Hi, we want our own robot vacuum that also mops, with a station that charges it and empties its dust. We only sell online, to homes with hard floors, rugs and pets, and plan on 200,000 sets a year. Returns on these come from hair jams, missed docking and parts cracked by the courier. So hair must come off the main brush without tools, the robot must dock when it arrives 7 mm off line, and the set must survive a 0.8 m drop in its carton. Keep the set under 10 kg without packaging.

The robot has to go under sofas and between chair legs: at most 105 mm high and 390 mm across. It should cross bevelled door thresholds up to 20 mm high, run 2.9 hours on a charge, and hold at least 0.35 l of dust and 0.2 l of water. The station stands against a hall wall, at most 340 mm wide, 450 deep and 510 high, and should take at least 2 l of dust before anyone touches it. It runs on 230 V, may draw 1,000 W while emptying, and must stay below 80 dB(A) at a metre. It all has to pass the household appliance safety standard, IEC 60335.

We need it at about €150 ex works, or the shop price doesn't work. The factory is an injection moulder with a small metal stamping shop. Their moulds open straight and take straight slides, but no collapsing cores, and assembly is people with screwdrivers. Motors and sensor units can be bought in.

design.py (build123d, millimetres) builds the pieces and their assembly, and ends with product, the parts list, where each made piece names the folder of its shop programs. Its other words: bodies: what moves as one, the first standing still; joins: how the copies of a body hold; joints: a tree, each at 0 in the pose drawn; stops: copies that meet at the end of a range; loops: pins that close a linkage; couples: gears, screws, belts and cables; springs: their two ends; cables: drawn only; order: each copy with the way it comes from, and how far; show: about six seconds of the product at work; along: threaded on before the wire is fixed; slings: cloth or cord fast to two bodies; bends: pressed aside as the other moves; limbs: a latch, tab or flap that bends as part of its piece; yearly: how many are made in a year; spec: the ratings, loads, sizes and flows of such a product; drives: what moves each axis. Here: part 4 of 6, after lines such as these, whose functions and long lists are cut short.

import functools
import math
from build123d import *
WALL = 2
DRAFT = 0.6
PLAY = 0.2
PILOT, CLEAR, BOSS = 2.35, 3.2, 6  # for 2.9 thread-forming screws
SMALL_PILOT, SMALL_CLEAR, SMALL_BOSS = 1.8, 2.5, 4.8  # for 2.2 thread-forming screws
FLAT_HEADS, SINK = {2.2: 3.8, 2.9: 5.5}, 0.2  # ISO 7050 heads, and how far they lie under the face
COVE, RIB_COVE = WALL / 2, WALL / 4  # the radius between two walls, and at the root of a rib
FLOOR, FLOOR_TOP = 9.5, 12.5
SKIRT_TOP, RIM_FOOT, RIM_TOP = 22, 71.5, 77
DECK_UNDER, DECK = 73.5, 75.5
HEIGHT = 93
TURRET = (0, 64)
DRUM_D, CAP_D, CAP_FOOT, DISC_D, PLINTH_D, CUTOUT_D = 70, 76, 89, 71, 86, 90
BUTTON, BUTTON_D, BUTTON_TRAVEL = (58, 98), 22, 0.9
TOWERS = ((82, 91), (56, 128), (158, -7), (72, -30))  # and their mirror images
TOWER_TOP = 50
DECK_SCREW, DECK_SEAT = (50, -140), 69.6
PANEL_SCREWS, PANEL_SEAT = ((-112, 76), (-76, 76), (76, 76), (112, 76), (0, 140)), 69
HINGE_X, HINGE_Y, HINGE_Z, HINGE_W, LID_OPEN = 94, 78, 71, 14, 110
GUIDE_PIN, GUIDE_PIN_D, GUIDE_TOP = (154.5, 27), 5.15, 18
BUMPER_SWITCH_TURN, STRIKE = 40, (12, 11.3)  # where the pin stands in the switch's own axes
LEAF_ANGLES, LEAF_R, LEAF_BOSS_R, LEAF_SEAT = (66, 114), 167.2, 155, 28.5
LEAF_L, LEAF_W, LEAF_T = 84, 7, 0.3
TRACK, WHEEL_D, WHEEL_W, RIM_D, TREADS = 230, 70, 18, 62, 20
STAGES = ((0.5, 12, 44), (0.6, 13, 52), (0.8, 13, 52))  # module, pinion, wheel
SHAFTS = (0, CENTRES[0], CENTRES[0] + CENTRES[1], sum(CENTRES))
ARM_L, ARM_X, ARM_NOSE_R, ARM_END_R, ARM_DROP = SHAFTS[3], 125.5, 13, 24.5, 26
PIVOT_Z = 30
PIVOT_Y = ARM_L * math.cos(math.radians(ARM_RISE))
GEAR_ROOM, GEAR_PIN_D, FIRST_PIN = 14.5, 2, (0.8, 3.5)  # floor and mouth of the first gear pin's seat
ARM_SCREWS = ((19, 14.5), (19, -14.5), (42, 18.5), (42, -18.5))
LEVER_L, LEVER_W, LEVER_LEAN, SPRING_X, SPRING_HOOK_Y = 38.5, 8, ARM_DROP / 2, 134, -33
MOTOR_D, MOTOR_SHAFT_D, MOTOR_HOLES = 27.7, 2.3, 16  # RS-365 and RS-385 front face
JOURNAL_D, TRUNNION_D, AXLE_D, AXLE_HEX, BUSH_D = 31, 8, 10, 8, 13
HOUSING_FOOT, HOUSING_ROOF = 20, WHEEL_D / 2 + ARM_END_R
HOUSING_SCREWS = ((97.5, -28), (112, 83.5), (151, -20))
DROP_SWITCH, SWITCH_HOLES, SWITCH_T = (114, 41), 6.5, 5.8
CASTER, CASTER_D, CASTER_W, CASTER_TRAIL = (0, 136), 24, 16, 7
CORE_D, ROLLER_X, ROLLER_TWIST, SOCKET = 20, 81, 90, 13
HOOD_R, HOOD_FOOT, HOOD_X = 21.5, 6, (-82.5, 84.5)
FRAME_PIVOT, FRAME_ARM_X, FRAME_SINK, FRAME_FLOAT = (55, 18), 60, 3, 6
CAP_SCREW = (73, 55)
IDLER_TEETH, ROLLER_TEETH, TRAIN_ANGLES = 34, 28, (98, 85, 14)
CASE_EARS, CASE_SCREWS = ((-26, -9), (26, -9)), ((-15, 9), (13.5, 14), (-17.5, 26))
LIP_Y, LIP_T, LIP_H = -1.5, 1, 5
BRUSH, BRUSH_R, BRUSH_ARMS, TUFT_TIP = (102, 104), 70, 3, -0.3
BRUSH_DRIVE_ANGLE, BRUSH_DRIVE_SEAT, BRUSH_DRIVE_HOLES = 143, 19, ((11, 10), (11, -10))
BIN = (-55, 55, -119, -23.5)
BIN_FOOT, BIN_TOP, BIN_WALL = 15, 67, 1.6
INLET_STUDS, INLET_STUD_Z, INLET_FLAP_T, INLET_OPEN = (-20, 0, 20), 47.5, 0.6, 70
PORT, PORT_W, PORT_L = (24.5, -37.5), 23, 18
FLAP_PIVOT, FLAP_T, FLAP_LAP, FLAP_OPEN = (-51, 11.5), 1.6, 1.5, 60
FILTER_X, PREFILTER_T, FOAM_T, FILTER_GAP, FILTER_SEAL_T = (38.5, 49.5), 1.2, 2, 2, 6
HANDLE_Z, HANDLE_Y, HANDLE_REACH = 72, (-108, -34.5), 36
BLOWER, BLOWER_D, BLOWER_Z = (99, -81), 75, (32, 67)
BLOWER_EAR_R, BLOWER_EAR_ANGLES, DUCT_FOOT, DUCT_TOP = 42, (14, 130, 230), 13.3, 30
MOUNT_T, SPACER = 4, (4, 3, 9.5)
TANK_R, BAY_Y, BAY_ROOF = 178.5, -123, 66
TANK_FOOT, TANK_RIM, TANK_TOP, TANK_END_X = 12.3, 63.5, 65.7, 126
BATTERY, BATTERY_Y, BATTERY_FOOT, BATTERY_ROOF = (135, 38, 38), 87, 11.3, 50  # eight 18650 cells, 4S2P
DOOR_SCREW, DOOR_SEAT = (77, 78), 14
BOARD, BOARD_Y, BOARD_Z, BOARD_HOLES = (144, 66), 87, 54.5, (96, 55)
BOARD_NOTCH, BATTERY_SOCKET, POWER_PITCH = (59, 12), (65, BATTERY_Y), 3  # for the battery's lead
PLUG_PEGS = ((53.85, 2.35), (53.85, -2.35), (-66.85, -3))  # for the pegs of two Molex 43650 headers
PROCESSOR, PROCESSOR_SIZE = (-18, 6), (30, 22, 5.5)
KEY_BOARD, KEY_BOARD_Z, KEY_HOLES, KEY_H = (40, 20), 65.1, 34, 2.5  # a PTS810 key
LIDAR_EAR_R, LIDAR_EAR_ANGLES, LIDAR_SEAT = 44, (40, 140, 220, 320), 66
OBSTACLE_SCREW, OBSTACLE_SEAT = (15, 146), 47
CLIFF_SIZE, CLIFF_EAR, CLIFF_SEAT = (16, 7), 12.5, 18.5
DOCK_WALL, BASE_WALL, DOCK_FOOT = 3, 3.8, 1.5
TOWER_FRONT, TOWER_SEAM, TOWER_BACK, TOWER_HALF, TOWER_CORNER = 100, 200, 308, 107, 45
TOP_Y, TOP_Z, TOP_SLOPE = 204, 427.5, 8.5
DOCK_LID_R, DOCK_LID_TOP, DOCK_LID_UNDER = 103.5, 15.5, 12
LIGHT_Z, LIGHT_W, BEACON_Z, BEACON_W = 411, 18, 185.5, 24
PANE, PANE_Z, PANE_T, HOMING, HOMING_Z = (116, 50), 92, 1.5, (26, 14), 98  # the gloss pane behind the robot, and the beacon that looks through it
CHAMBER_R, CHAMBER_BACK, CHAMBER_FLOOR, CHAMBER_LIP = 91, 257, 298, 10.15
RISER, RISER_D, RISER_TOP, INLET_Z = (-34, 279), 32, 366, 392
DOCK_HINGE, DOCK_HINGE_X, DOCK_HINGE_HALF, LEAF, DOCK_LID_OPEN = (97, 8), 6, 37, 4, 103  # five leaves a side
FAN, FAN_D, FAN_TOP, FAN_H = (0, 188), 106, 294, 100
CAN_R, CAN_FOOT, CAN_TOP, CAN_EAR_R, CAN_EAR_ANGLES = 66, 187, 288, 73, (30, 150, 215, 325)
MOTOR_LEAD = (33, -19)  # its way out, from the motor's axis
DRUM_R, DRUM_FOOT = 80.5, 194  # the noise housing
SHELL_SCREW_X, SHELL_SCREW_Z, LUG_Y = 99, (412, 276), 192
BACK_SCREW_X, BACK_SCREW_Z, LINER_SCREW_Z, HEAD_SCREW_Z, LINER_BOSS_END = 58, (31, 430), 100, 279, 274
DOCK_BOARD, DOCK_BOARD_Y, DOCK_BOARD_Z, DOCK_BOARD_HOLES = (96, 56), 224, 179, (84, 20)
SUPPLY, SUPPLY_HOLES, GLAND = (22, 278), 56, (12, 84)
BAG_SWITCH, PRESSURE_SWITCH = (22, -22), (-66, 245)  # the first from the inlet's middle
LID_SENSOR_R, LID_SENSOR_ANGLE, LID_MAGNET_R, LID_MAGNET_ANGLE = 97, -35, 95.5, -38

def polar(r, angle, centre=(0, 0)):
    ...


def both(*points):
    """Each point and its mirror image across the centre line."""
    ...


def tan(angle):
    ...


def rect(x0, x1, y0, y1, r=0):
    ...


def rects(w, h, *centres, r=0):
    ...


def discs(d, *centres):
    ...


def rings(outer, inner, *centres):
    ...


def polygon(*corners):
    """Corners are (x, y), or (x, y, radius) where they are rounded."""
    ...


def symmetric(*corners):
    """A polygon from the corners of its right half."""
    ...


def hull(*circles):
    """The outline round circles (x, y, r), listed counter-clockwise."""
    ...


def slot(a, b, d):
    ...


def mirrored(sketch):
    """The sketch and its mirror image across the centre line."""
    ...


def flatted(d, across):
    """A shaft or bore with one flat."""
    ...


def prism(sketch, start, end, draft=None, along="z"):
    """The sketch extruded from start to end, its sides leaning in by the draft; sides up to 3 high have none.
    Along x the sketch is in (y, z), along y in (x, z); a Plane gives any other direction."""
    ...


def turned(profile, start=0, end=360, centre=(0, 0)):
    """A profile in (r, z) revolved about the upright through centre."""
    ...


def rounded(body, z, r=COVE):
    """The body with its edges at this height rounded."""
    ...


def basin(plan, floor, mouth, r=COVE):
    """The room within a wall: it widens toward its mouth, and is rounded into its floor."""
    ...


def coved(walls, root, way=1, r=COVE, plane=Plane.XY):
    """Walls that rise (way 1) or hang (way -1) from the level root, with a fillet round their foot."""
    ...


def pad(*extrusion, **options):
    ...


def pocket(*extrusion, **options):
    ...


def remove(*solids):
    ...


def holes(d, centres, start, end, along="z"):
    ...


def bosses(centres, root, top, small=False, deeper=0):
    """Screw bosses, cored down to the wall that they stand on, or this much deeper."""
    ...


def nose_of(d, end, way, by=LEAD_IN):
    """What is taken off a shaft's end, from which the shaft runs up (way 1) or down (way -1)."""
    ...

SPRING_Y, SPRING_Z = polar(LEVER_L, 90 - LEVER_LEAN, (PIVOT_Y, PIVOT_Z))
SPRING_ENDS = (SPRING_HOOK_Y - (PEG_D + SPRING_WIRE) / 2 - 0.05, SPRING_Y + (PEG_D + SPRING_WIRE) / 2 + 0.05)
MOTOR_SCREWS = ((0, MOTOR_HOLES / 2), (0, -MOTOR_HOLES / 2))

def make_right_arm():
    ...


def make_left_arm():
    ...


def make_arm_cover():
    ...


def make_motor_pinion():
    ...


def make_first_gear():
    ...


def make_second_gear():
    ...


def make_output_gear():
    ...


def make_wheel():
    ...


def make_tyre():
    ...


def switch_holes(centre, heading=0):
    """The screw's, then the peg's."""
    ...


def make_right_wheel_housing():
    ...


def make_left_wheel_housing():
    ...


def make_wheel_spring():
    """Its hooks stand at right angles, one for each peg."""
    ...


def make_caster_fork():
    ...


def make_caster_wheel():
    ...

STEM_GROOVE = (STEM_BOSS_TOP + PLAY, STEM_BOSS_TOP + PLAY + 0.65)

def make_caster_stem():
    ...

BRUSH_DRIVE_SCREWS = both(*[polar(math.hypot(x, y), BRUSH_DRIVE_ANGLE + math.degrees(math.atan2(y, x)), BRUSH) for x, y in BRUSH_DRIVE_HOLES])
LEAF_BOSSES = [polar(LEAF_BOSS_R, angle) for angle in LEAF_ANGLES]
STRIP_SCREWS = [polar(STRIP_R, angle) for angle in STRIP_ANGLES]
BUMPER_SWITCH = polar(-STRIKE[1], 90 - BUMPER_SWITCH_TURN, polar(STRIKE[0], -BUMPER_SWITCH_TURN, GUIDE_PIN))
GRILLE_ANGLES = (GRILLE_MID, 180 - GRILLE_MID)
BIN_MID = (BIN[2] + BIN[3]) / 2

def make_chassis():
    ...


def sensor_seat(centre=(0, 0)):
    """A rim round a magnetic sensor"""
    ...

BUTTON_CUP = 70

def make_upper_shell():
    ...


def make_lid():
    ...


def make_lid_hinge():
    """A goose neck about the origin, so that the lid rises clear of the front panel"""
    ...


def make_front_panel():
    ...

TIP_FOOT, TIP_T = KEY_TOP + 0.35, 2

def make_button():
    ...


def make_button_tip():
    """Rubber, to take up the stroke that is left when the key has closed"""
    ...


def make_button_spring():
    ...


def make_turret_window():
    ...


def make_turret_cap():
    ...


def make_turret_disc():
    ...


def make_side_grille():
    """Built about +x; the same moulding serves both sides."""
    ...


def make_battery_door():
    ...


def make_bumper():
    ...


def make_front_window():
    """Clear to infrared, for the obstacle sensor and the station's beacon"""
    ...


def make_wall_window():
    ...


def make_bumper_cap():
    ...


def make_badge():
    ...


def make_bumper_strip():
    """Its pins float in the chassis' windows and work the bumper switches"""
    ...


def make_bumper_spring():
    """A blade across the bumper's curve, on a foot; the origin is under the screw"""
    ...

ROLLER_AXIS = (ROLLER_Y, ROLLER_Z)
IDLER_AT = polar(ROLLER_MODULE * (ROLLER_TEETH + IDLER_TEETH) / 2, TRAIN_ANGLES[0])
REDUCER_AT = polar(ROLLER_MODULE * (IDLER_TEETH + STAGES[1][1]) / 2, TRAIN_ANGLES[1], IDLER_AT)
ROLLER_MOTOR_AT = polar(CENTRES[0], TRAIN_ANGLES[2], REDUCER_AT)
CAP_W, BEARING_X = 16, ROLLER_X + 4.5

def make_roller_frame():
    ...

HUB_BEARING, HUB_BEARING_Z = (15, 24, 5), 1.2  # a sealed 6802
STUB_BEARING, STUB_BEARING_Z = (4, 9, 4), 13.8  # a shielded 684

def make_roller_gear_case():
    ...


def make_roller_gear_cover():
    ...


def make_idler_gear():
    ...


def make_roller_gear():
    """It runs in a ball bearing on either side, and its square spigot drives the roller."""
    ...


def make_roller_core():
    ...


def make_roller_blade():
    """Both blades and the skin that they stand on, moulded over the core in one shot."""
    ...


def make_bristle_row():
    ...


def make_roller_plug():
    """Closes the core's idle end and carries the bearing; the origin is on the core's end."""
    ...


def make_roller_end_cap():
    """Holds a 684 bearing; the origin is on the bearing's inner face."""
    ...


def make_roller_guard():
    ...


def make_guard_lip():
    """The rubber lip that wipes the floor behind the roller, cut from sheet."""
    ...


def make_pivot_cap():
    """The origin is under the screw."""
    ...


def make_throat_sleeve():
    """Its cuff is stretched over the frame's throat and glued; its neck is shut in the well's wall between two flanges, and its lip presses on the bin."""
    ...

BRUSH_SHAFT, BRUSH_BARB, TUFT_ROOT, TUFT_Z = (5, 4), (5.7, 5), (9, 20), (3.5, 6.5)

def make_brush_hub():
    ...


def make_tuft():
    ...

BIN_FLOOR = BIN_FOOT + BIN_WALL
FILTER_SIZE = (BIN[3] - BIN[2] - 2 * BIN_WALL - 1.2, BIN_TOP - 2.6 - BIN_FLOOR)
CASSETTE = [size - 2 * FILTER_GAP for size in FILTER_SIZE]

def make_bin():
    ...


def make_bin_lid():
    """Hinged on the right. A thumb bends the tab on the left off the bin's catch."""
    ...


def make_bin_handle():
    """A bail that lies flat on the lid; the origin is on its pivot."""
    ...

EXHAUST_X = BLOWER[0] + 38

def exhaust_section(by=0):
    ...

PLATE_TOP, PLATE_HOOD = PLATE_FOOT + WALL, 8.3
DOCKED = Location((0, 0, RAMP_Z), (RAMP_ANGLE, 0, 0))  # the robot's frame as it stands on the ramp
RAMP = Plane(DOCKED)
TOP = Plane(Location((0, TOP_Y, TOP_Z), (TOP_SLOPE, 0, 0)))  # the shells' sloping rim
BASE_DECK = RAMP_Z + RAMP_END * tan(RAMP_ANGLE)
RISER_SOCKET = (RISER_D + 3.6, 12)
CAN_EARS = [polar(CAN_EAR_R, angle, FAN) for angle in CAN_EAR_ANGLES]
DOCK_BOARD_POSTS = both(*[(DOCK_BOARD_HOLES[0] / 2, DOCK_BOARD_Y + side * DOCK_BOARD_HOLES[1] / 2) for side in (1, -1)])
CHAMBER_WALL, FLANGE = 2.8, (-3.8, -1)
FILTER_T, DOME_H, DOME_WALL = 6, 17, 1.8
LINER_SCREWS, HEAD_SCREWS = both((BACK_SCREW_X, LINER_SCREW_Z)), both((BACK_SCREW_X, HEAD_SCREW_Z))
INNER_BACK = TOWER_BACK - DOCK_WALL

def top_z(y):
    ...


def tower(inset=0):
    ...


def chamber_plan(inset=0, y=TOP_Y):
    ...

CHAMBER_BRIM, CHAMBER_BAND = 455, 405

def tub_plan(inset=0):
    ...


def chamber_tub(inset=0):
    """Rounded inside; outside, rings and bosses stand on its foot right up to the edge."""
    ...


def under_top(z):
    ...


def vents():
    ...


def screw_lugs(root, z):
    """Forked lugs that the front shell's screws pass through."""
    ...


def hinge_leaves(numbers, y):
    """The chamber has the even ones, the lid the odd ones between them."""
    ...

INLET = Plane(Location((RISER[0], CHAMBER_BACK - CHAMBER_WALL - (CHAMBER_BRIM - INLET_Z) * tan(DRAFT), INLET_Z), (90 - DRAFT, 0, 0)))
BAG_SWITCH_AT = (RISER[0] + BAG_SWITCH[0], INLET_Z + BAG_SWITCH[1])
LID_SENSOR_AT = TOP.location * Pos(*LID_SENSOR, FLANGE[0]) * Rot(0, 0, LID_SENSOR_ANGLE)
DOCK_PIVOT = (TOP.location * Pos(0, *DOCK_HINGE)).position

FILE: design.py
@functools.cache
def make_bag_chamber():
    floor, pivot = CHAMBER_FLOOR + CHAMBER_WALL, (DOCK_PIVOT.Y, DOCK_PIVOT.Z)
    with BuildPart() as chamber:
        add(coved(chamber_tub() & under_top(FLANGE[0]), FLANGE[0], -1, plane=TOP))
        add((tower(DOCK_WALL + 0.15) & under_top(FLANGE[1])) - under_top(FLANGE[0]))
        # The sealing lip, and the dark collar that shows under the lid.
        add(coved((prism(tub_plan(-0.1), CHAMBER_BAND, CHAMBER_BRIM) & under_top(CHAMBER_LIP)) - under_top(FLANGE[1]), FLANGE[1], plane=TOP))
        collar = rings(2 * DOCK_LID_R - 6, 2 * DOCK_LID_R - 10.6, (0, TOP_Y)) & rect(-200, 200, 0, TOP_Y + 80)
        add((prism(collar, CHAMBER_BAND, CHAMBER_BRIM) & under_top(4.2)) - under_top(FLANGE[1] - 1))
        remove(chamber_tub(CHAMBER_WALL))
        pocket(vents(), top_z(300), top_z(215) - 5)
        pocket(rect(-LIGHT_W / 2 - 4, LIGHT_W / 2 + 4, TOWER_FRONT, TOWER_FRONT + 5.8), CHAMBER_BAND, top_z(TOWER_FRONT) + 0.5)  # room for the light
        knuckle = discs(6.6, pivot) + polygon((pivot[0] - 3.3, pivot[1]), (pivot[0] - 3.6, pivot[1] - 10.5), (pivot[0] + 3.6, pivot[1] - 10.5), (pivot[0] + 3.3, pivot[1]))
        add(prism(knuckle, -30, 30, 0, "x") & prism(hinge_leaves((0, 2, 4), pivot[0]), pivot[1] - 11, pivot[1] + 5))
        pocket(discs(2.97, pivot), -30, 30, 0, "x")
        ribs = rects(2.2, INNER_BACK - CHAMBER_BACK, *both(*[(DOCK_HINGE_X + LEAF * k, (INNER_BACK + CHAMBER_BACK) / 2 - 2) for k in (0.5, 4.5)]))
        add(coved((prism(ribs, pivot[1], CHAMBER_BAND) & under_top(FLANGE[0])) - under_top(FLANGE[0] - 10), FLANGE[0], -1, RIB_COVE, TOP))  # they carry the hinge
        add(LID_SENSOR_AT * prism(sensor_seat(), 0.5, -1.4))
        # Lugs for both shells, the inlet, and holes for two switches
        lugs = screw_lugs(top_z(LUG_Y) - 3, SHELL_SCREW_Z[0]) & under_top(FLANGE[0])
        add((coved(lugs, FLANGE[0], -1, plane=TOP) & tower(DOCK_WALL + 0.4)) - chamber_tub(1))
        pad(rects(7, 11, *both((BACK_SCREW_X, INNER_BACK - 5.6))), top_z(INNER_BACK) - 3.4, BACK_SCREW_Z[1] - 3.5)
        holes(PILOT, both((BACK_SCREW_X, BACK_SCREW_Z[1])), INNER_BACK, INNER_BACK - 11.5, "y")
        pocket(discs(RISER_D - 0.9, (RISER[0], INLET_Z)) + discs(6.2, BAG_SWITCH_AT), CHAMBER_BACK, CHAMBER_BACK - 4, along="y")
        holes(4.1, [PRESSURE_SWITCH], CHAMBER_FLOOR, floor)
        # The floor: a grille over the motor's eye, seats for the filter, the motor's ring and its housing
        add(coved(prism(rings(88, 84, FAN), floor, floor + 9), floor, r=RIB_COVE))
        pad(discs(8, FAN), floor, floor + FILTER_T + DOME_H - DOME_WALL)
        holes(PILOT, [FAN], floor + FILTER_T + DOME_H - DOME_WALL, floor + 11)
        holes(4.6, [FAN], CHAMBER_FLOOR, floor + 9)
        pocket(Sketch([(Pos(*FAN) * Rot(0, 0, 30 * k) * slot((14, 0), (34, 0), 4.4)).face() for k in range(12)]), floor, CHAMBER_FLOOR)
        add(coved(prism(rings(FAN_D + 12, FAN_D + 7.9, FAN) + rings(2 * CAN_R, 2 * CAN_R - 5, FAN), CHAMBER_FLOOR, CAN_TOP), CHAMBER_FLOOR, -1, RIB_COVE))
        bosses(CAN_EARS, CHAMBER_FLOOR, CAN_TOP)
    return chamber.part


def make_station_lid():
    """Built on the rim's plane, about the lid's middle."""
    r, under, pivot = DOCK_LID_R, DOCK_LID_UNDER, DOCK_HINGE
    profile = polygon((0, under), (r - 4.2, under), (r - 4, 5), (r - 1.7, 5), (r - 1.5, under - 1.7), (r, under - 1.2), (r - 0.1, DOCK_LID_TOP - 1.9, 1.2), (r - 35, DOCK_LID_TOP, 400), (0, DOCK_LID_TOP))
    knuckle = discs(6.4, pivot) + polygon((pivot[0] - 3.2, pivot[1]), (pivot[0] + 3.2, pivot[1]), (pivot[0] + 3.3, under + 0.5), (pivot[0] - 3.3, under + 0.5))
    with BuildPart() as lid:
        add(turned(profile))
        pocket(rect(-DOCK_HINGE_HALF, DOCK_HINGE_HALF, r - 15, r + 1), 4, under - 0.01)
        add(prism(knuckle, -30, 30, 0, "x") & prism(hinge_leaves((1, 3), pivot[0]), under + 0.5, 3))
        pocket(discs(3.2, pivot), -30, 30, 0, "x")
        pocket(rects(1.2, 5, *[(x, -r + 9) for x in (-5, 0, 5)], r=0.5), DOCK_LID_TOP + 1, DOCK_LID_TOP - 1.6)  # grip marks
        # Ribs against the suction, and the magnet's post
        ribs = rects(1.8, 200, *[(x, 0) for x in (-45, 0, 45)]) + rects(200, 1.8, *[(0, y) for y in (-55, -15, 25)])
        pad(ribs & chamber_plan(8, 0), under, under - 6.5)
        ends = [polar(LID_MAGNET_R, LID_MAGNET_ANGLE + side * 3.5) for side in (1, -1)]
        pad(slot(*ends, 4.3), under, 2)
        holes(2, ends, 2, under)
    return lid.part


def make_lid_seal():
    with BuildPart() as seal:
        pad(chamber_plan(-2, 0) - chamber_plan(6, 0), 0, 3)
    return seal.part


def make_bag_holder():
    """Rails for the bag's collar, round the inlet; z points into the chamber"""
    with BuildPart() as holder:
        pad(rects(64, 64, r=3) - discs(RISER_D) - discs(6.1, BAG_SWITCH), 0, 1.6)
        pad(mirrored(rect(28.3, 30.2, -24, 24)) + rect(-20, 20, -31.8, -30), 1.6, 5.6)
        pad(mirrored(rect(25.5, 28.5, -20, 20)), 4, 5.6)
        pocket(mirrored(rect(25.2, 28.3, -20.3, 20.3)), 0, 1.6)
    return holder.part


def dome_cone(inset=0):
    return turned(polygon((0, 0), (41.75 - inset, 0), (41.7 - inset, 3 - inset / 2), (10 - inset / 3, DOME_H - inset), (0, DOME_H - inset)))


def make_filter_dome():
    """Keeps the bag off the motor's filter."""
    with BuildPart() as dome:
        add(dome_cone())
        remove(dome_cone(DOME_WALL))
        holes(CLEAR, [(0, 0)], DOME_H, DOME_H - DOME_WALL)
        with PolarLocations(0, 10):
            pocket(polygon((14, -2.4, 1), (37, -8.5, 1), (37, 8.5, 1), (14, 2.4, 1)), DOME_H, 1)
    return dome.part


def make_motor_filter():
    with BuildPart() as foam:
        pad(rings(83.6, 8.2), 0, FILTER_T, 0)
    return foam.part


def make_riser():
    with BuildPart() as riser:
        pad(rings(RISER_D, RISER_D - 3), 0, RISER_TOP - BASE_DECK, 0)
    return riser.part


def make_riser_seal():
    """A rubber sleeve, squeezed between the riser and its socket, so that the chamber lifts off the base"""
    inner, outer, high = RISER_D / 2 - 0.4, RISER_SOCKET[0] / 2 + 0.25, RISER_SOCKET[1]
    with BuildPart() as seal:
        add(turned(polygon((inner, 0), (outer - 0.1, 0), (outer, high), (inner + 0.9, high), (inner, high - 2))))
    return seal.part


ELBOW_SEAT = RISER_TOP - INLET_Z
ELBOW_WALL_Y = CHAMBER_BACK - (CHAMBER_BRIM - INLET_Z - 19) * tan(DRAFT) - RISER[1]


def elbow_bore(by=0):
    r = RISER_D / 2
    return turned(polygon((0, ELBOW_SEAT - 12), (r + 0.15 + by, ELBOW_SEAT - 12), (r + 0.03 + by, ELBOW_SEAT), (r - 1.4 + by, ELBOW_SEAT), (r - 1.9 + by, r - 1.5 + by, 11 + by), (0, r - 1.5 + by)))


def make_elbow():
    """The origin is where the riser's axis meets the inlet's."""
    r = RISER_D / 2
    with BuildPart() as elbow:
        add(turned(polygon((0, ELBOW_SEAT - 12), (r + 2.2, ELBOW_SEAT - 12), (r + 2.2, ELBOW_SEAT + 2), (r + 0.8, ELBOW_SEAT + 4), (r + 0.8, r + 1, 13), (0, r + 1))))
        pad(discs(RISER_D + 1.1), 0, ELBOW_WALL_Y, along="y")
        pad(discs(RISER_D - 0.96), ELBOW_WALL_Y, ELBOW_WALL_Y - 4.5, along="y")
        remove(elbow_bore())
        pocket(discs(RISER_D - 5.4), ELBOW_WALL_Y - 4.5, 0, along="y")
    return elbow.part


def motor_can(inset=0):
    return prism(discs(2 * (CAN_R - inset), FAN), CAN_TOP, CAN_FOOT + inset)


def make_motor_housing():
    floor = CAN_FOOT + 2.8
    with BuildPart() as housing:
        add(coved(motor_can(), CAN_TOP - 2.8, -1))
        arms = rect(-TOWER_HALF + 4, TOWER_HALF - 4, LUG_Y - 1, LUG_Y + 20, 0.8) + mirrored(rect(BACK_SCREW_X - 5, BACK_SCREW_X + 5, FAN[1], LINER_BOSS_END, 0.8))
        pad(discs(2 * CAN_R + 5, FAN) + discs(13, *CAN_EARS) + arms, CAN_TOP - 2.8, CAN_TOP)
        pad(rects(7, 12.5, *both((BACK_SCREW_X, LINER_BOSS_END - 6.25))), CAN_TOP - 2.8, HEAD_SCREW_Z - 3.5)
        holes(PILOT, HEAD_SCREWS, LINER_BOSS_END, LINER_BOSS_END - 11.5, "y")
        remove(rounded(motor_can(2.8), floor))
        holes(CLEAR, CAN_EARS, CAN_TOP - 2.8, CAN_TOP)
        add(coved(screw_lugs(CAN_TOP - 2.8, SHELL_SCREW_Z[1]), CAN_TOP - 2.8, -1, RIB_COVE) & prism(arms, CAN_FOOT, CAN_TOP, 0))
        add(coved(prism(rings(44.6, 39.9, FAN), floor, floor + 12), floor, r=RIB_COVE))
        slots = [(Pos(*FAN) * Rot(0, 0, 150 + 15 * k) * slot((28, 0), (57, 0), 3.6)).face() for k in range(11)]
        pocket(Sketch(slots) + Pos(*FAN) * discs(10, MOTOR_LEAD), CAN_FOOT, floor)
        bosses(DOCK_BOARD_POSTS, CAN_FOOT, DOCK_BOARD_Z + 1.6, small=True)
    return housing.part


def noise_drum(inset=0):
    return prism(discs(2 * (DRUM_R - inset), FAN), CAN_TOP - 2.8, DRUM_FOOT + inset)


def make_noise_housing():
    """A second wall round the motor, with an air gap."""
    top, r, cup = CAN_TOP - 2.8, DRUM_R - 4.1, 7.7
    with BuildSketch() as room:
        add(discs(2 * r, FAN) - discs(cup + 2 * WALL, *CAN_EARS))
        fillet([corner for corner in room.vertices() if math.dist(tuple(corner)[:2], FAN) > r - 0.1 and abs(corner.Y - FAN[1]) > 1], 1.5 * COVE)
    with BuildPart() as housing:
        add(noise_drum())
        remove(basin(room.sketch, DRUM_FOOT + 3.2, top))
        holes(cup, CAN_EARS, DRUM_FOOT, top - WALL)
        holes(CLEAR, CAN_EARS, top - WALL, top)
        pocket(discs(2 * CAN_R + 0.6, FAN), CAN_TOP, DRUM_FOOT - 1)
    return housing.part


def make_upper_motor_ring():
    """Rubber; the origin is on the fan's top"""
    r = FAN_D / 2
    with BuildPart() as ring:
        add(turned(polygon((r - 10, 0), (r - 0.05, 0), (r + 0.35, -36), (r + 3.6, -36), (r + 4.02, 3.5), (r + 3.2, 4.3), (r - 10, 4.3))))
    return ring.part


def make_lower_motor_ring():
    """Rubber; the origin is under the motor's bearing boss"""
    with BuildPart() as ring:
        add(turned(polygon((8, 0), (14.6, 0), (14.7, 8), (20.04, 8), (19.9, -3.6), (19.2, -4.3), (8, -4.3))))
    return ring.part


def make_damping_sleeve():
    """Rubber that deadens the motor housing's wall."""
    foot, top = CAN_FOOT + 13, CAN_TOP - 1
    with BuildPart() as sleeve_:
        add(motor_can(2.78) & prism(rects(500, 600), foot, top, 0))
        remove(motor_can(5.8))
    return sleeve_.part


def make_muffler_foam():
    with BuildPart() as foam:
        pad(rings(124, 45) - discs(10, MOTOR_LEAD), 0, 10, 0)
    return foam.part


def make_battery_pad():
    with BuildPart() as foam:
        pad(rects(110, 30, r=2), 0, 1)
    return foam.part


# ================================================================ Circuit boards, bare

def board_holes(size):
    return both((size[0] / 2, size[1] / 2), (size[0] / 2, -size[1] / 2))


def make_main_board():
    with BuildPart() as board:
        pad(rects(*BOARD, r=3) - rect(BOARD_NOTCH[0], BOARD[0], -BOARD_NOTCH[1] / 2, BOARD_NOTCH[1] / 2, 2), 0, 1.6)
        holes(2.7, board_holes(BOARD_HOLES), 0, 1.6)
        holes(3, PLUG_PEGS, 0, 1.6)
    return board.part


def make_key_board():
    with BuildPart() as board:
        pad(rects(*KEY_BOARD, r=1), 0, 1)
        holes(2.4, both((KEY_HOLES / 2, 0)), 0, 1)
    return board.part


def make_station_board():
    with BuildPart() as board:
        pad(rects(*DOCK_BOARD, r=3), 0, 1.6)
        holes(2.7, board_holes(DOCK_BOARD_HOLES), 0, 1.6)
    return board.part


# ================================================================ Bought parts, to their outer sizes

def screw(d, length, head, high, tip):
    """A pan-head screw with a cross recess; the origin is under its head."""
    with BuildPart() as part:
        add(turned(polygon((0, -length), (tip[0], -length), (d / 2, tip[1] - length), (d / 2, 0), (head / 2, 0), (head / 2, 0.55 * high), (0.32 * head, high), (0, high))))
        pocket(rects(0.5 * head, 0.12 * head) + rects(0.12 * head, 0.5 * head), high, 0.45 * high)
    return part.part


@functools.cache
def tapping(d, length):
    return screw(d, length, *{2: (3.8, 1.66), 2.2: (4.2, 1.83), 2.9: (5.5, 2.41)}[d], (0.1 * d, 0.8 * d))


@functools.cache
def flat_tapping(d, length):
    """A countersunk screw with a cross recess; the origin is on its head's face."""
    head = FLAT_HEADS[d]
    with BuildPart() as part:
        add(turned(polygon((0, -length), (0.1 * d, -length), (d / 2, 0.8 * d - length), (d / 2, (d - head) / 2), (head / 2, 0), (0, 0))))
        pocket(rects(0.5 * head, 0.12 * head) + rects(0.12 * head, 0.5 * head), 0, -0.2 * head)
    return part.part


@functools.cache
def machine_screw(d, length):
    return screw(d, length, *{1.6: (3.2, 1.3), 2.5: (5, 2.1)}[d], (0.38 * d, 0.12 * d))


def sleeve(outer, inner, length):
    with BuildPart() as part:
        pad(rings(outer, inner) if inner else discs(outer), 0, length, 0)
    return part.part


def dowel(d, length):
    with BuildPart() as pin:
        pad(discs(d), 0, length, 0)
        chamfer(pin.edges().filter_by(GeomType.CIRCLE), 0.1 * d)
    return pin.part


def make_e_clip():
    with BuildPart() as clip:
        pad(rings(7, 3.2) - polygon((0, 0), (4, -1.4), (4, 1.4)) - rect(0, 4, -1.3, 1.3), 0, 0.6)
    return clip.part


def can_motor(length):
    """A brushed can motor; the origin is the middle of its front face."""
    with BuildPart() as motor:
        pad(discs(MOTOR_D), 0, -length + 3, 0)
        pad(discs(MOTOR_D - 1.2), -length + 3, -length)
        pad(discs(10), 0, 2)
        pad(rects(3, 0.5, (0, 10), (0, -10)), -length, -length - 3)
        pocket(discs(MOTOR_SHAFT_D + 0.08), 2, -length, 0)
        pocket(discs(ARMATURE_D + 0.6), -5.5, -length + 5, 0)
        pocket(discs(2.5, *MOTOR_SCREWS), 0, -4, 0)
    return motor.part


def can_rotor(length, tail_d):
    """Its shaft with a flat, and the encoder's magnet or a thrust washer on the tail."""
    with BuildPart() as rotor:
        pad(discs(MOTOR_SHAFT_D), -length - 2.6, 8.6, 0)
        remove(nose_of(MOTOR_SHAFT_D, 8.6, -1, 0.2))
        pocket(rect(-2, 2, 2 - MOTOR_SHAFT_D / 2, 2), 3.7, 8.6, 0)  # the pinion stops on the flat's shoulder
        pad(discs(ARMATURE_D), -5.7, -length + 5.2, 0)
        pad(discs(4), 2.1, 2.7)
        pad(discs(tail_d), -length - 0.1, -length - 2.6)
    return rotor.part


WHEEL_MOTOR_L, ROLLER_MOTOR_L, ARMATURE_D = 32.6, 37.8, 18


def make_brush_drive():
    """A flat spur gearbox with its motor on top; the origin is on the output axis, at the seat."""
    with BuildPart() as drive:
        pad(hull((0, 0, 13), (24, 0, 15)), 0, 12, 0)
        pad(discs(24.4, (24, 0)), 12, 30, 0)
        pad(discs(12), 0, FLOOR + 0.3 - BRUSH_DRIVE_SEAT, 0)
        pocket(discs(BRUSH_SHAFT[0] + 0.1), -10, 6, 0)
        pocket(discs(12), 3, 6)
        pocket(discs(SMALL_CLEAR, *BRUSH_DRIVE_HOLES), 0, 3)
        pocket(discs(5.6, *BRUSH_DRIVE_HOLES), 3, 12, 0)
    return drive.part

def make_brush_shaft():
    """Its split end snaps through the brush's hub."""
    foot, end, neck = [z - BRUSH_DRIVE_SEAT for z in (FLOOR - 1, TUFT_Z[0], BRUSH_BARB[1])]
    r, barb = BRUSH_SHAFT[0] / 2, BRUSH_BARB[0] / 2
    with BuildPart() as shaft:
        pad(discs(11.6), 3.1, 5.9)
        pad(discs(BRUSH_SHAFT[0]), 3.1, neck - 0.2, 0)
        pocket(rect(-r, r, BRUSH_SHAFT[1] - r, 2 * r), foot, end, 0)
        pad(symmetric((r - 0.5, end), (barb, neck - 0.4), (barb - 0.7, neck + 0.1)), -1.2, 1.2, along="y")
        pocket(rects(1.4, 6), end, end + 9, 0)
    return shaft.part


def make_lidar():
    """The fixed part, with its belt motor behind; the origin is on its axis, at the floor plane."""
    ears = [polar(LIDAR_EAR_R, angle) for angle in LIDAR_EAR_ANGLES]
    with BuildPart() as lidar:
        pad(discs(72), LIDAR_SEAT - 2, DECK_UNDER - 1.5, 0)
        pad(hull((0, 0, 22), (0, -44, 13)), LIDAR_SEAT - 2, LIDAR_SEAT + 4, 0)
        pad(discs(24, (0, -44)), LIDAR_SEAT - 2, LIDAR_SEAT - 13, 0)
        pad(Sketch([slot((0.7 * x, 0.7 * y), (x, y), 8).face() for x, y in ears]), LIDAR_SEAT - 2, LIDAR_SEAT)
        holes(SMALL_CLEAR, ears, LIDAR_SEAT - 2, LIDAR_SEAT)
        pocket(discs(30.1), LIDAR_SEAT, DECK_UNDER, 0)
        pocket(discs(38), LIDAR_SEAT, LIDAR_SEAT + 3)
    return lidar.part


def make_lidar_head():
    foot = DECK_UNDER - 1.3
    with BuildPart() as head:
        pad(discs(37.6), LIDAR_SEAT + 0.1, LIDAR_SEAT + 2.9)
        pad(discs(30), LIDAR_SEAT + 2.9, foot, 0)
        pad(discs(60), foot, CAP_FOOT - 0.5, 0)
        fillet(head.edges().sort_by(Axis.Z)[-1], 2)
        pocket(discs(9, (-7, 83), (7, 83)), 31, 24, 0, "y")  # sender and receiver
    return head.part


def make_blower():
    """The scroll with its motor plate; the origin is on its axis, at the floor plane."""
    low, high = BLOWER_Z
    ears = [polar(BLOWER_EAR_R, angle) for angle in BLOWER_EAR_ANGLES]
    shift = Pos(-BLOWER[1], 0)
    with BuildPart() as blower:
        pad(discs(BLOWER_D), low, high - 4, 0)
        pad(discs(44), high - 4, high, 0)
        pad(shift * exhaust_section(), 0, EXHAUST_X + 2 - BLOWER[0], 0, "x")
        pad(Sketch([slot((0.85 * x, 0.85 * y), (x, y), 8).face() for x, y in ears]), low + 2, low + 4)
        holes(SPACER[0] + 0.6, ears, low + 2, low + 4)
        pocket(discs(BLOWER_D - 4), low + 2, high - 6, 0)
        pocket(discs(36), low, low + 2)
        pocket(shift * exhaust_section(-1.8), 0, BLOWER_D, 0, "x")
        pocket(discs(3.1), high - 6, high - 1, 0)
        pocket(discs(20), high - 4, high - 1)
    return blower.part


def make_blower_impeller():
    low, high = BLOWER_Z
    with BuildPart() as rotor:
        pad(discs(62), high - 7.7, high - 6.2)
        with PolarLocations(0, 9):
            pad(rect(15, 30.5, -0.6, 0.6), high - 7.7, low + 3, 0)
        pad(discs(3), high - 7, high - 1.1, 0)
        pad(discs(19.6), high - 3.9, high - 1.1)
    return rotor.part


def make_mop_motor():
    """An N20 gearmotor, its shaft toward -z."""
    with BuildPart() as motor:
        pad(rects(12, 10), 0, 9, 0)
        pad(discs(12) & rects(12, 10), 9, 24, 0)
        pad(discs(4), 0, -0.7)
        pocket(discs(3.08), -0.7, 4, 0)
        pocket(discs(5.4), 2, 4)
        pocket(discs(1.6, (4.5, 0), (-4.5, 0)), 0, 2.5)
    return motor.part


def make_mop_shaft():
    with BuildPart() as shaft:
        pad(discs(5), 2.1, 3.9)
        pad(discs(3), 2.1, -2, 0)
        pad(flatted(3, 2.5), -2, -9.3, 0)
    return shaft.part


def make_pump():
    with BuildPart() as pump:
        pad(discs(17), -21, 21, 0, "x")
        pad(discs(2.4, (4.5, 0), (-4.5, 0)), 21, 26, 0, "x")
    return pump.part


def make_battery():
    with BuildPart() as pack:
        pad(rects(BATTERY[1], BATTERY[2], (0, BATTERY[2] / 2), r=4), -BATTERY[0] / 2, BATTERY[0] / 2, 0, "x")
    return pack.part


def make_processor():
    """A shielded module under a finned sink."""
    w, d, h = PROCESSOR_SIZE
    with BuildPart() as module:
        pad(rects(w, d), 0, h, 0)
        pocket(rects(1.8, d, *[(3 * k, 0) for k in range(-4, 5)]), h - 2, h)
    return module.part


def make_obstacle_sensor():
    """A camera between two line lasers, with the beacon's receivers; the origin is between its screws."""
    with BuildPart() as sensor:
        pad(rect(-36, 36, 4, 14, 2), 0, 16, 0)
        pad(rect(-20, 20, -3.5, 5, 2), 0, 2)
        holes(SMALL_CLEAR, both((OBSTACLE_SCREW[0], 0)), 0, 2)
        pocket(discs(8, (0, 8)) + discs(5, *both((29, 8), (13, 8))), 14, 12, along="y")
    return sensor.part


def make_cliff_sensor():
    w, h = CLIFF_SIZE
    with BuildPart() as sensor:
        pad(rects(w, h, r=1), FLOOR, FLOOR + 12, 0)
        pad(slot((w / 2 - 3, 0), (CLIFF_EAR, 0), 5.6), CLIFF_SEAT, CLIFF_SEAT + 1.5)
        holes(SMALL_CLEAR, [(CLIFF_EAR, 0)], CLIFF_SEAT, CLIFF_SEAT + 1.5)
        holes(4, both((4, 0)), FLOOR, FLOOR + 1)
    return sensor.part


def make_carpet_sensor():
    with BuildPart() as sensor:
        pad(discs(16), FLOOR, FLOOR + 12, 0)
        pad(discs(20), FLOOR_TOP, FLOOR_TOP + 1.5)
    return sensor.part


def block(w, d, h, r=0):
    with BuildPart() as part:
        pad(rects(w, d, r=r), 0, h, 0)
    return part.part


def make_foot():
    with BuildPart() as foot:
        add(turned(polygon((0, 0), (0, -3), (4.2, -3), (5, 0))))
    return foot.part


def make_microswitch():
    """The origin is between its holes, halfway up."""
    with BuildPart() as switch:
        pad(rect(-6.4, 6.4, -1.5, 5), -SWITCH_T / 2, SWITCH_T / 2, 0)
        pocket(discs(2.05, *switch_holes((0, 0))), -SWITCH_T / 2, SWITCH_T / 2, 0)
    return switch.part


def make_switch_leaf():
    with BuildPart() as leaf:
        pad(polygon((-6.2, 5), (-5, 5), (13, 8.6), (13, 8.8), (-5, 5.2), (-6.2, 5.2)), -2, 2, 0)
    return leaf.part


def make_rocker_switch():
    with BuildPart() as switch:
        pad(rects(19, 12.7), -11, 0, 0)
        pad(rects(21, 15), 0, 2)
        pad(polygon((-8.3, 2), (8.3, 2), (8.3, 5), (-8.3, 3)), -5, 5, 0, "y")
        pad(rects(0.8, 4.8, (3.5, 0), (-3.5, 0)), -11, -17, 0)
    return switch.part


def make_mop_socket():
    """Three sprung pins in the bay's roof."""
    with BuildPart() as socket_:
        pad(rects(12, 6), 0, 5, 0)
        pad(rects(15, 9), WALL, WALL + 0.8)
        pad(discs(1.5, (-3, 0), (0, 0), (3, 0)), 0, TANK_TOP - BAY_ROOF)
    return socket_.part


def make_battery_socket():
    """Four sprung pins that press on the pack's pads; the origin is under the bay's roof."""
    with BuildPart() as socket_:
        pad(rects(4, 11), 0, WALL)
        pad(rects(5.6, 15), 0, -0.4)
        pad(discs(1.5, *[(0, POWER_PITCH * (k - 1.5)) for k in range(4)]), -0.4, BATTERY_FOOT + BATTERY[2] - BATTERY_ROOF)
    return socket_.part


def make_fine_filter():
    """Pleated media in a frame, lying on its dirty face."""
    w, h = CASSETTE
    depth = FILTER_X[1] - FILTER_X[0] - PREFILTER_T - FOAM_T
    pleats = [(-w / 2 + 2 + (w - 4) * k / 24, 1 + (depth - 2.6) * (k % 2)) for k in range(25)]
    with BuildPart() as cassette:
        pad(rects(w, h) - rects(w - 5, h - 5), 0, depth, 0)
        pad(polygon(*pleats, *[(x, z + 0.8) for x, z in pleats[::-1]]), -h / 2 + 2, h / 2 - 2, 0, "y")
    return cassette.part


def make_dock_motor():
    """A through-flow vacuum motor; the origin is the middle of its inlet."""
    with BuildPart() as motor:
        pad(discs(FAN_D), 0, -38, 0)
        pad(discs(78), -38, -FAN_H + 12, 0)
        pad(discs(30), -FAN_H + 12, -FAN_H, 0)
        pad(rects(96, 14), -FAN_H + 30, -FAN_H + 16, 0)  # brush holders
        pocket(discs(FAN_D - 3), -1.5, -24, 0)
        pocket(discs(38), 0, -1.5)
        pocket(discs(8, *[polar(46, 30 * k) for k in range(12)]), -24, -38, 0)
        pocket(discs(8.08), -24, -FAN_H + 3, 0)
        pocket(discs(38), -40, -78, 0)
    return motor.part


def make_dock_rotor():
    with BuildPart() as rotor:
        pad(discs(92), -23.8, -22.3)
        with PolarLocations(0, 9):
            pad(rect(20, 45.5, -0.4, 0.4), -22.3, -3, 0)
        pad(discs(8), -20, -FAN_H + 3.2, 0)
        pad(discs(37), -40.2, -77.8, 0)
    return rotor.part


def make_supply():
    with BuildPart() as supply:
        pad(rects(48, 27, r=1.5), 0, 23, 0)
        pad(rects(SUPPLY_HOLES + 6, 9, r=2), 0, 1.6)
        holes(SMALL_CLEAR, both((SUPPLY_HOLES / 2, 0)), 0, 1.6)
    return supply.part


def make_beacon():
    """The origin is the middle of its window; it looks along -y."""
    with BuildPart() as beacon:
        pad(rects(BEACON_W, 11, r=4.9), 0, 4.5, 0, "y")
        pad(rects(BEACON_W + 5, 11), 4.15, 11, 0, "y")
        pocket(discs(4.5, *both((6, 0))), 0, 0.8, along="y")
    return beacon.part


def make_homing_beacon():
    """A left and a right beam, which overlap on the centre line; the origin is the middle of its face."""
    with BuildPart() as beacon:
        pad(rects(*HOMING, r=2), 0, 9, 0, "y")
        pad(rects(HOMING[0] + 4, HOMING[1] + 4, r=2), DOCK_WALL - 0.8, DOCK_WALL + 0.7, along="y")
        pocket(rects(9, 8, *both((5.5, 0)), r=1), 0, 2, along="y")
    return beacon.part


def make_bag_switch():
    with BuildPart() as switch:
        pad(rects(12, 8, r=1), -CHAMBER_WALL - 9, -CHAMBER_WALL, 0)
        pad(discs(6), -CHAMBER_WALL, 0.6, 0)
        add(turned(polygon((0, 0.6), (2, 0.6), (2, 1.8, 1.1), (0, 1.8))))
    return switch.part


def make_pressure_switch():
    with BuildPart() as switch:
        pad(discs(16), 0, -8, 0)
        pad(rings(4, 1.5), 0, CHAMBER_WALL)
    return switch.part


def make_bag():
    """2.5 litres of nonwoven on a stiff collar, as it lies in the chamber."""
    def sack(inset):
        plan = discs(2 * (CHAMBER_R - 5 - inset), (0, TOP_Y)) & rect(-99, 99, 0, CHAMBER_BACK - 10 - inset)
        dome = turned(polygon((0, 0), (46 + inset, 0), (46 + inset, 311 + inset), (10, 327 + inset), (0, 327 + inset)), centre=FAN)
        foot = CHAMBER_FLOOR + CHAMBER_WALL + inset
        return (rounded(prism(plan, foot, CHAMBER_BRIM, 0), foot, 2 - inset) & under_top(5 - inset)) - dome

    with BuildPart() as bag:
        add(sack(0))
        pad(rects(56, 60, r=3), 1.8, 3.8, along=INLET)
        pad(discs(38), 3.8, 7.6, 0, INLET)
        remove(sack(0.8))
        pocket(discs(RISER_D - 2), 1, 9, 0, INLET)
    return bag.part


def make_cord_grommet():
    """Its barb snaps behind the shell, and its tail guards the cord against kinking."""
    with BuildPart() as grommet:
        add(turned(polygon((2.7, -7), (5.4, -7), (6.7, -3.7), (6.7, -DOCK_WALL - 0.05), (5.95, -DOCK_WALL - 0.05), (5.95, 0), (7.5, 0), (7.5, 2.5), (4, 10), (2.7, 10))))
    return grommet.part


PLUG_D = 36.5


def make_mains_plug():
    """A CEE 7/17 contour plug: 4.8 pins, 19 long and 19 apart."""
    axis = PLUG_D / 2
    with BuildPart() as plug:
        pad(discs(PLUG_D, (0, axis)) - rects(5, 4, (-axis, axis), (axis, axis)), 0, 4, 0, "x")
        pad(rects(31, 17, (0, axis), r=6), 4, 30, 0, "x")
        pad(discs(4.8, *both((9.5, axis))), 0, -19, 0, "x")
    return plug.part


# ================================================================ Where everything stands

FLIP = Rot(180, 0, 0)
RIGHT, FORWARD, UP = [tuple(way) for way in (RAMP.x_dir, RAMP.y_dir, RAMP.z_dir)]


def robot(x, y, z):
    """A point of the robot, as it stands on the ramp."""
    return tuple((DOCKED * Pos(x, y, z)).position)


def against(way):
    return tuple(-value for value in way)


def spots(points, z, turn=Rot(), frame=DOCKED):
    return [frame * Pos(x, y, z) * turn for x, y in points]


def geared(centres, meshes):
    """Places for a train of gears, each turned so that its teeth lie in the gaps of the one before."""
    turns = [0]
    for a, b, (driver, driven) in zip(centres, centres[1:], meshes):
        line = math.degrees(math.atan2(b[1] - a[1], b[0] - a[0]))
        turns.append(line + 180 + 180 / driven - (turns[-1] - line) * driver / driven)
    return [Pos(*centre) * Rot(0, 0, turn) for centre, turn in zip(centres, turns)]


ARMS = [DOCKED * Plane((side * ARM_X, PIVOT_Y, PIVOT_Z), x_dir=(0, -PIVOT_Y, WHEEL_D / 2 - PIVOT_Z), z_dir=(side, 0, 0)).location for side in (1, -1)]
WHEEL_TRAIN = geared([(x, 0) for x in SHAFTS], [stage[1:] for stage in STAGES])
CASE = DOCKED * Pos(HOOD_X[0], *ROLLER_AXIS) * Plane.YZ.location
ROLLER_MESHES = (STAGES[0][1:], (STAGES[1][1], IDLER_TEETH), (IDLER_TEETH, ROLLER_TEETH))
ROLLER_TRAIN = [CASE * FLIP * place for place in geared([(x, -y) for x, y in (ROLLER_MOTOR_AT, REDUCER_AT, IDLER_AT, (0, 0))], ROLLER_MESHES)]
ROLLER_MOTOR = CASE * Pos(*ROLLER_MOTOR_AT) * Rot(0, 0, TRAIN_ANGLES[2]) * FLIP
ROLLER = ROLLER_TRAIN[3] * Pos(0, 0, HOOD_X[0]) * FLIP  # z along the roller, toward the right
SMALL_BEARINGS = [ROLLER * Pos(0, 0, BEARING_X), ROLLER_TRAIN[3] * Pos(0, 0, STUB_BEARING_Z)]
BRUSH_DRIVES = [DOCKED * Pos(side * BRUSH[0], BRUSH[1], BRUSH_DRIVE_SEAT) * Rot(0, 0, 90 + side * (BRUSH_DRIVE_ANGLE - 90)) for side in (1, -1)]
BRUSHES = [DOCKED * Pos(side * BRUSH[0], BRUSH[1]) * Rot(0, 0, 90 - side * 68) for side in (1, -1)]
SWITCH_SEATS = ((DROP_SWITCH, HOUSING_ROOF + WALL, 0), (BUMPER_SWITCH, GUIDE_TOP, 180 - BUMPER_SWITCH_TURN))
SWITCHES = [DOCKED * Rot(0, 90 - 90 * side, 0) * Pos(x, y, side * (z + SWITCH_T / 2)) * Rot(0, 0, heading) * (FLIP if heading else Rot())
            for (x, y), z, heading in SWITCH_SEATS for side in (1, -1)]
FLAPS = spots(both((PORT[0], FLAP_PIVOT[0])), FLAP_PIVOT[1])
INLET_FLAP = DOCKED * Pos(0, BIN[3] - BIN_WALL - (BIN_TOP - INLET_STUD_Z) * tan(DRAFT), INLET_STUD_Z) * Rot(-90 - DRAFT, 0, 0)
CASTER_AXLE = (CASTER[0], CASTER[1] - CASTER_TRAIL, CASTER_D / 2)
ALONG_X, ALONG_Y = Plane.YZ.location, Rot(-90, 0, 0)
FILTER_MID = (BIN_MID, BIN_FLOOR + FILTER_SIZE[1] / 2)
POST_FOOT = PLATE_HOOD - WALL - PLAY
FAN_AT = Pos(*FAN, FAN_TOP)
PLUG_AT = (-45, 345)


def many(places, piece):
    return [place * piece for place in places]


def on_arms(*places):
    return [arm * place for arm in ARMS for place in places]


if __name__ == "__main__":
    assembly = Compound(children=[
        # Chassis and covers
        DOCKED * make_chassis(),  # Chassis-1
        DOCKED * make_upper_shell(),  # Upper shell-1
        DOCKED * make_lid(),  # Lid-1
        *many(spots(both((HINGE_X, HINGE_Y)), HINGE_Z), make_lid_hinge()),  # Lid hinge
        DOCKED * make_front_panel(),  # Front panel-1
        DOCKED * Pos(*BUTTON) * make_button(),  # Button-1
        DOCKED * Pos(*BUTTON, TIP_FOOT) * make_button_tip(),  # Button tip-1
        DOCKED * Pos(*BUTTON, BUTTON_CUP + 1.5) * make_button_spring(),  # Button spring-1
        DOCKED * Pos(*TURRET) * make_turret_window(),  # Turret window-1
        DOCKED * Pos(*TURRET) * make_turret_cap(),  # Turret cap-1
        DOCKED * Pos(*TURRET, HEIGHT - 0.5) * make_turret_disc(),  # Turret disc-1
        *many([DOCKED * Rot(0, 0, angle) for angle in GRILLE_ANGLES], make_side_grille()),  # Side grille
        DOCKED * make_battery_door(),  # Battery door-1
        *many(spots(both(*TOWERS), TOWER_TOP - 1.6, FLIP), tapping(2.9, 9.5)),  # Shell screw
        *many(spots(both(DECK_SCREW), DECK_SEAT - 1.5, FLIP), tapping(2.2, 6.5)),  # Deck screw
        *many(spots(PANEL_SCREWS, PANEL_SEAT - WALL, FLIP), tapping(2.2, 6.5)),  # Panel screw
        *many(spots(both(DOOR_SCREW), DOOR_SEAT - 1.6, FLIP), tapping(2.2, 6.5)),  # Door screw
        # Bumper
        DOCKED * make_bumper(),  # Bumper-1
        DOCKED * make_bumper_cap(),  # Bumper cap-1
        DOCKED * make_badge(),  # Badge-1
        DOCKED * make_front_window(),  # Front window-1
        DOCKED * make_wall_window(),  # Wall window-1
        DOCKED * make_bumper_strip(),  # Bumper strip-1
        *many(spots(STRIP_SCREWS, SKIRT_TOP - 1.6, FLIP), tapping(2.2, 6.5)),  # Strip screw
        *many([DOCKED * Rot(0, 0, angle) * Pos(LEAF_BOSS_R, 0, LEAF_SEAT) for angle in LEAF_ANGLES], make_bumper_spring()),  # Bumper spring
        *many(spots(LEAF_BOSSES, LEAF_SEAT + LEAF_T), tapping(2.2, 6.5)),  # Spring screw
        # Wheel modules, the right one first
        ARMS[0] * make_right_arm(),  # Right arm-1
        ARMS[1] * make_left_arm(),  # Left arm-1
        *many(ARMS, make_arm_cover()),  # Arm cover
        *many(ARMS, can_motor(WHEEL_MOTOR_L)),  # Wheel motor
        *many(on_arms(WHEEL_TRAIN[0]), can_rotor(WHEEL_MOTOR_L, 14)),  # Wheel motor rotor
        *many(on_arms(WHEEL_TRAIN[0]) + ROLLER_TRAIN[:1], make_motor_pinion()),  # Motor pinion
        *many(on_arms(WHEEL_TRAIN[1]) + ROLLER_TRAIN[1:2], make_first_gear()),  # First gear
        *many(on_arms(WHEEL_TRAIN[2]), make_second_gear()),  # Second gear
        *many(on_arms(WHEEL_TRAIN[3]), make_output_gear()),  # Output gear
        *many(on_arms(WHEEL_TRAIN[3]), make_wheel()),  # Wheel
        *many(on_arms(WHEEL_TRAIN[3]), make_tyre()),  # Tyre
        *many(on_arms(Pos(ARM_L, 0, -4), Pos(ARM_L, 0, 9.5)), sleeve(BUSH_D, AXLE_D + 0.04, 5)),  # Axle bush
        *many(on_arms(Pos(SHAFTS[1], 0, FIRST_PIN[0]), Pos(SHAFTS[2], 0)) + [ROLLER_TRAIN[1] * Pos(0, 0, FIRST_PIN[0]), ROLLER_TRAIN[2]], dowel(GEAR_PIN_D, 16)),  # Gear pin
        *many(on_arms(*spots(MOTOR_SCREWS, WALL, frame=Pos())) + spots(MOTOR_SCREWS, WALL, frame=ROLLER_MOTOR), machine_screw(2.5, 5)),  # Motor screw
        *many(on_arms(*spots(ARM_SCREWS, GEAR_ROOM + WALL, frame=Pos())), tapping(2.2, 6.5)),  # Arm screw
        *many(on_arms(Pos(ARM_L, 0, -16) * FLIP), tapping(2.9, 9.5)),  # Wheel screw
        DOCKED * make_right_wheel_housing(),  # Right wheel housing-1
        DOCKED * make_left_wheel_housing(),  # Left wheel housing-1
        *many(spots(both(*HOUSING_SCREWS), HOUSING_FOOT + WALL), tapping(2.9, 9.5)),  # Housing screw
        *many(spots(both((SPRING_X, SPRING_ENDS[0])), SPRING_Z, ALONG_Y), make_wheel_spring()),  # Wheel spring
        *many(SWITCHES, make_microswitch()),  # Microswitch
        *many(SWITCHES, make_switch_leaf()),  # Switch leaf
        *many([place for at, z, heading in SWITCH_SEATS for place in spots(both(switch_holes(at, heading)[0]), z + SWITCH_T)], tapping(2, 10)),  # Switch screw
        # Caster
        DOCKED * Pos(*CASTER) * make_caster_fork(),  # Caster fork-1
        DOCKED * Pos(*CASTER) * make_caster_stem(),  # Caster stem-1
        DOCKED * Pos(*CASTER_AXLE) * ALONG_X * make_caster_wheel(),  # Caster wheel-1
        DOCKED * Pos(*CASTER_AXLE) * ALONG_X * Pos(0, 0, -11) * dowel(3, 22),  # Caster axle-1
        DOCKED * Pos(*CASTER, STEM_GROOVE[0] + 0.02) * Rot(0, 0, 90) * make_e_clip(),  # Caster clip-1
        # Roller unit
        DOCKED * make_roller_frame(),  # Roller frame-1
        CASE * make_roller_gear_case(),  # Roller gear case-1
        CASE * make_roller_gear_cover(),  # Roller gear cover-1
        ROLLER_MOTOR * can_motor(ROLLER_MOTOR_L),  # Roller motor-1
        ROLLER_TRAIN[0] * can_rotor(ROLLER_MOTOR_L, 5),  # Roller motor rotor-1
        ROLLER_TRAIN[2] * make_idler_gear(),  # Idler gear-1
        ROLLER_TRAIN[3] * make_roller_gear(),  # Roller gear-1
        ROLLER * make_roller_core(),  # Roller core-1
        ROLLER * make_roller_blade(),  # Roller blade-1
        *many([ROLLER * Rot(0, 0, angle) for angle in (90, 270)], make_bristle_row()),  # Bristle row
        ROLLER * Pos(0, 0, ROLLER_X) * make_roller_plug(),  # Roller plug-1
        *many(SMALL_BEARINGS, sleeve(5.6, STUB_BEARING[0], STUB_BEARING[2])),  # Roller bearing inner
        *many(SMALL_BEARINGS, sleeve(STUB_BEARING[1], 5.7, STUB_BEARING[2])),  # Roller bearing outer
        ROLLER_TRAIN[3] * Pos(0, 0, HUB_BEARING_Z) * sleeve(17.9, HUB_BEARING[0], HUB_BEARING[2]),  # Hub bearing inner-1
        ROLLER_TRAIN[3] * Pos(0, 0, HUB_BEARING_Z) * sleeve(HUB_BEARING[1], 18, HUB_BEARING[2]),  # Hub bearing outer-1
        DOCKED * Pos(BEARING_X, *ROLLER_AXIS) * ALONG_X * make_roller_end_cap(),  # Roller end cap-1
        *many(spots(CASE_EARS, -WALL, FLIP, CASE) + spots(CASE_SCREWS, -GEAR_ROOM - WALL, FLIP, CASE), tapping(2.2, 6.5)),  # Case screw
        DOCKED * make_roller_guard(),  # Roller guard-1
        DOCKED * Pos(0, LIP_Y - LIP_T / 2, LIP_H / 2) * ALONG_Y * make_guard_lip(),  # Guard lip-1
        DOCKED * make_throat_sleeve(),  # Throat sleeve-1
        *many([DOCKED * Pos(side * CAP_SCREW[0], CAP_SCREW[1], FRAME_PIVOT[1] + 2.7) * Rot(0, 0, 90 - 90 * side) for side in (1, -1)], make_pivot_cap()),  # Pivot cap
        *many(spots(both(CAP_SCREW), FRAME_PIVOT[1] + 4.5), tapping(2.2, 6.5)),  # Cap screw
        # Side brushes
        *many(BRUSH_DRIVES, make_brush_drive()),  # Brush gearmotor
        *many([place * Pos(0, 0, BRUSH_DRIVE_SEAT) for place in BRUSHES], make_brush_shaft()),  # Brush shaft
        *many(BRUSHES, make_brush_hub()),  # Brush hub
        *many([place * Rot(0, 0, 360 * k / BRUSH_ARMS) for place in BRUSHES for k in range(BRUSH_ARMS)], make_tuft()),  # Tuft
        *many(spots(BRUSH_DRIVE_SCREWS, BRUSH_DRIVE_SEAT + 3), tapping(2.2, 9.5)),  # Gearmotor screw
        # Bin and air path
        DOCKED * make_bin(),  # Bin-1
        DOCKED * make_bin_lid(),  # Bin lid-1
        DOCKED * Pos(0, sum(HANDLE_Y) / 2, HANDLE_Z) * make_bin_handle(),  # Bin handle-1
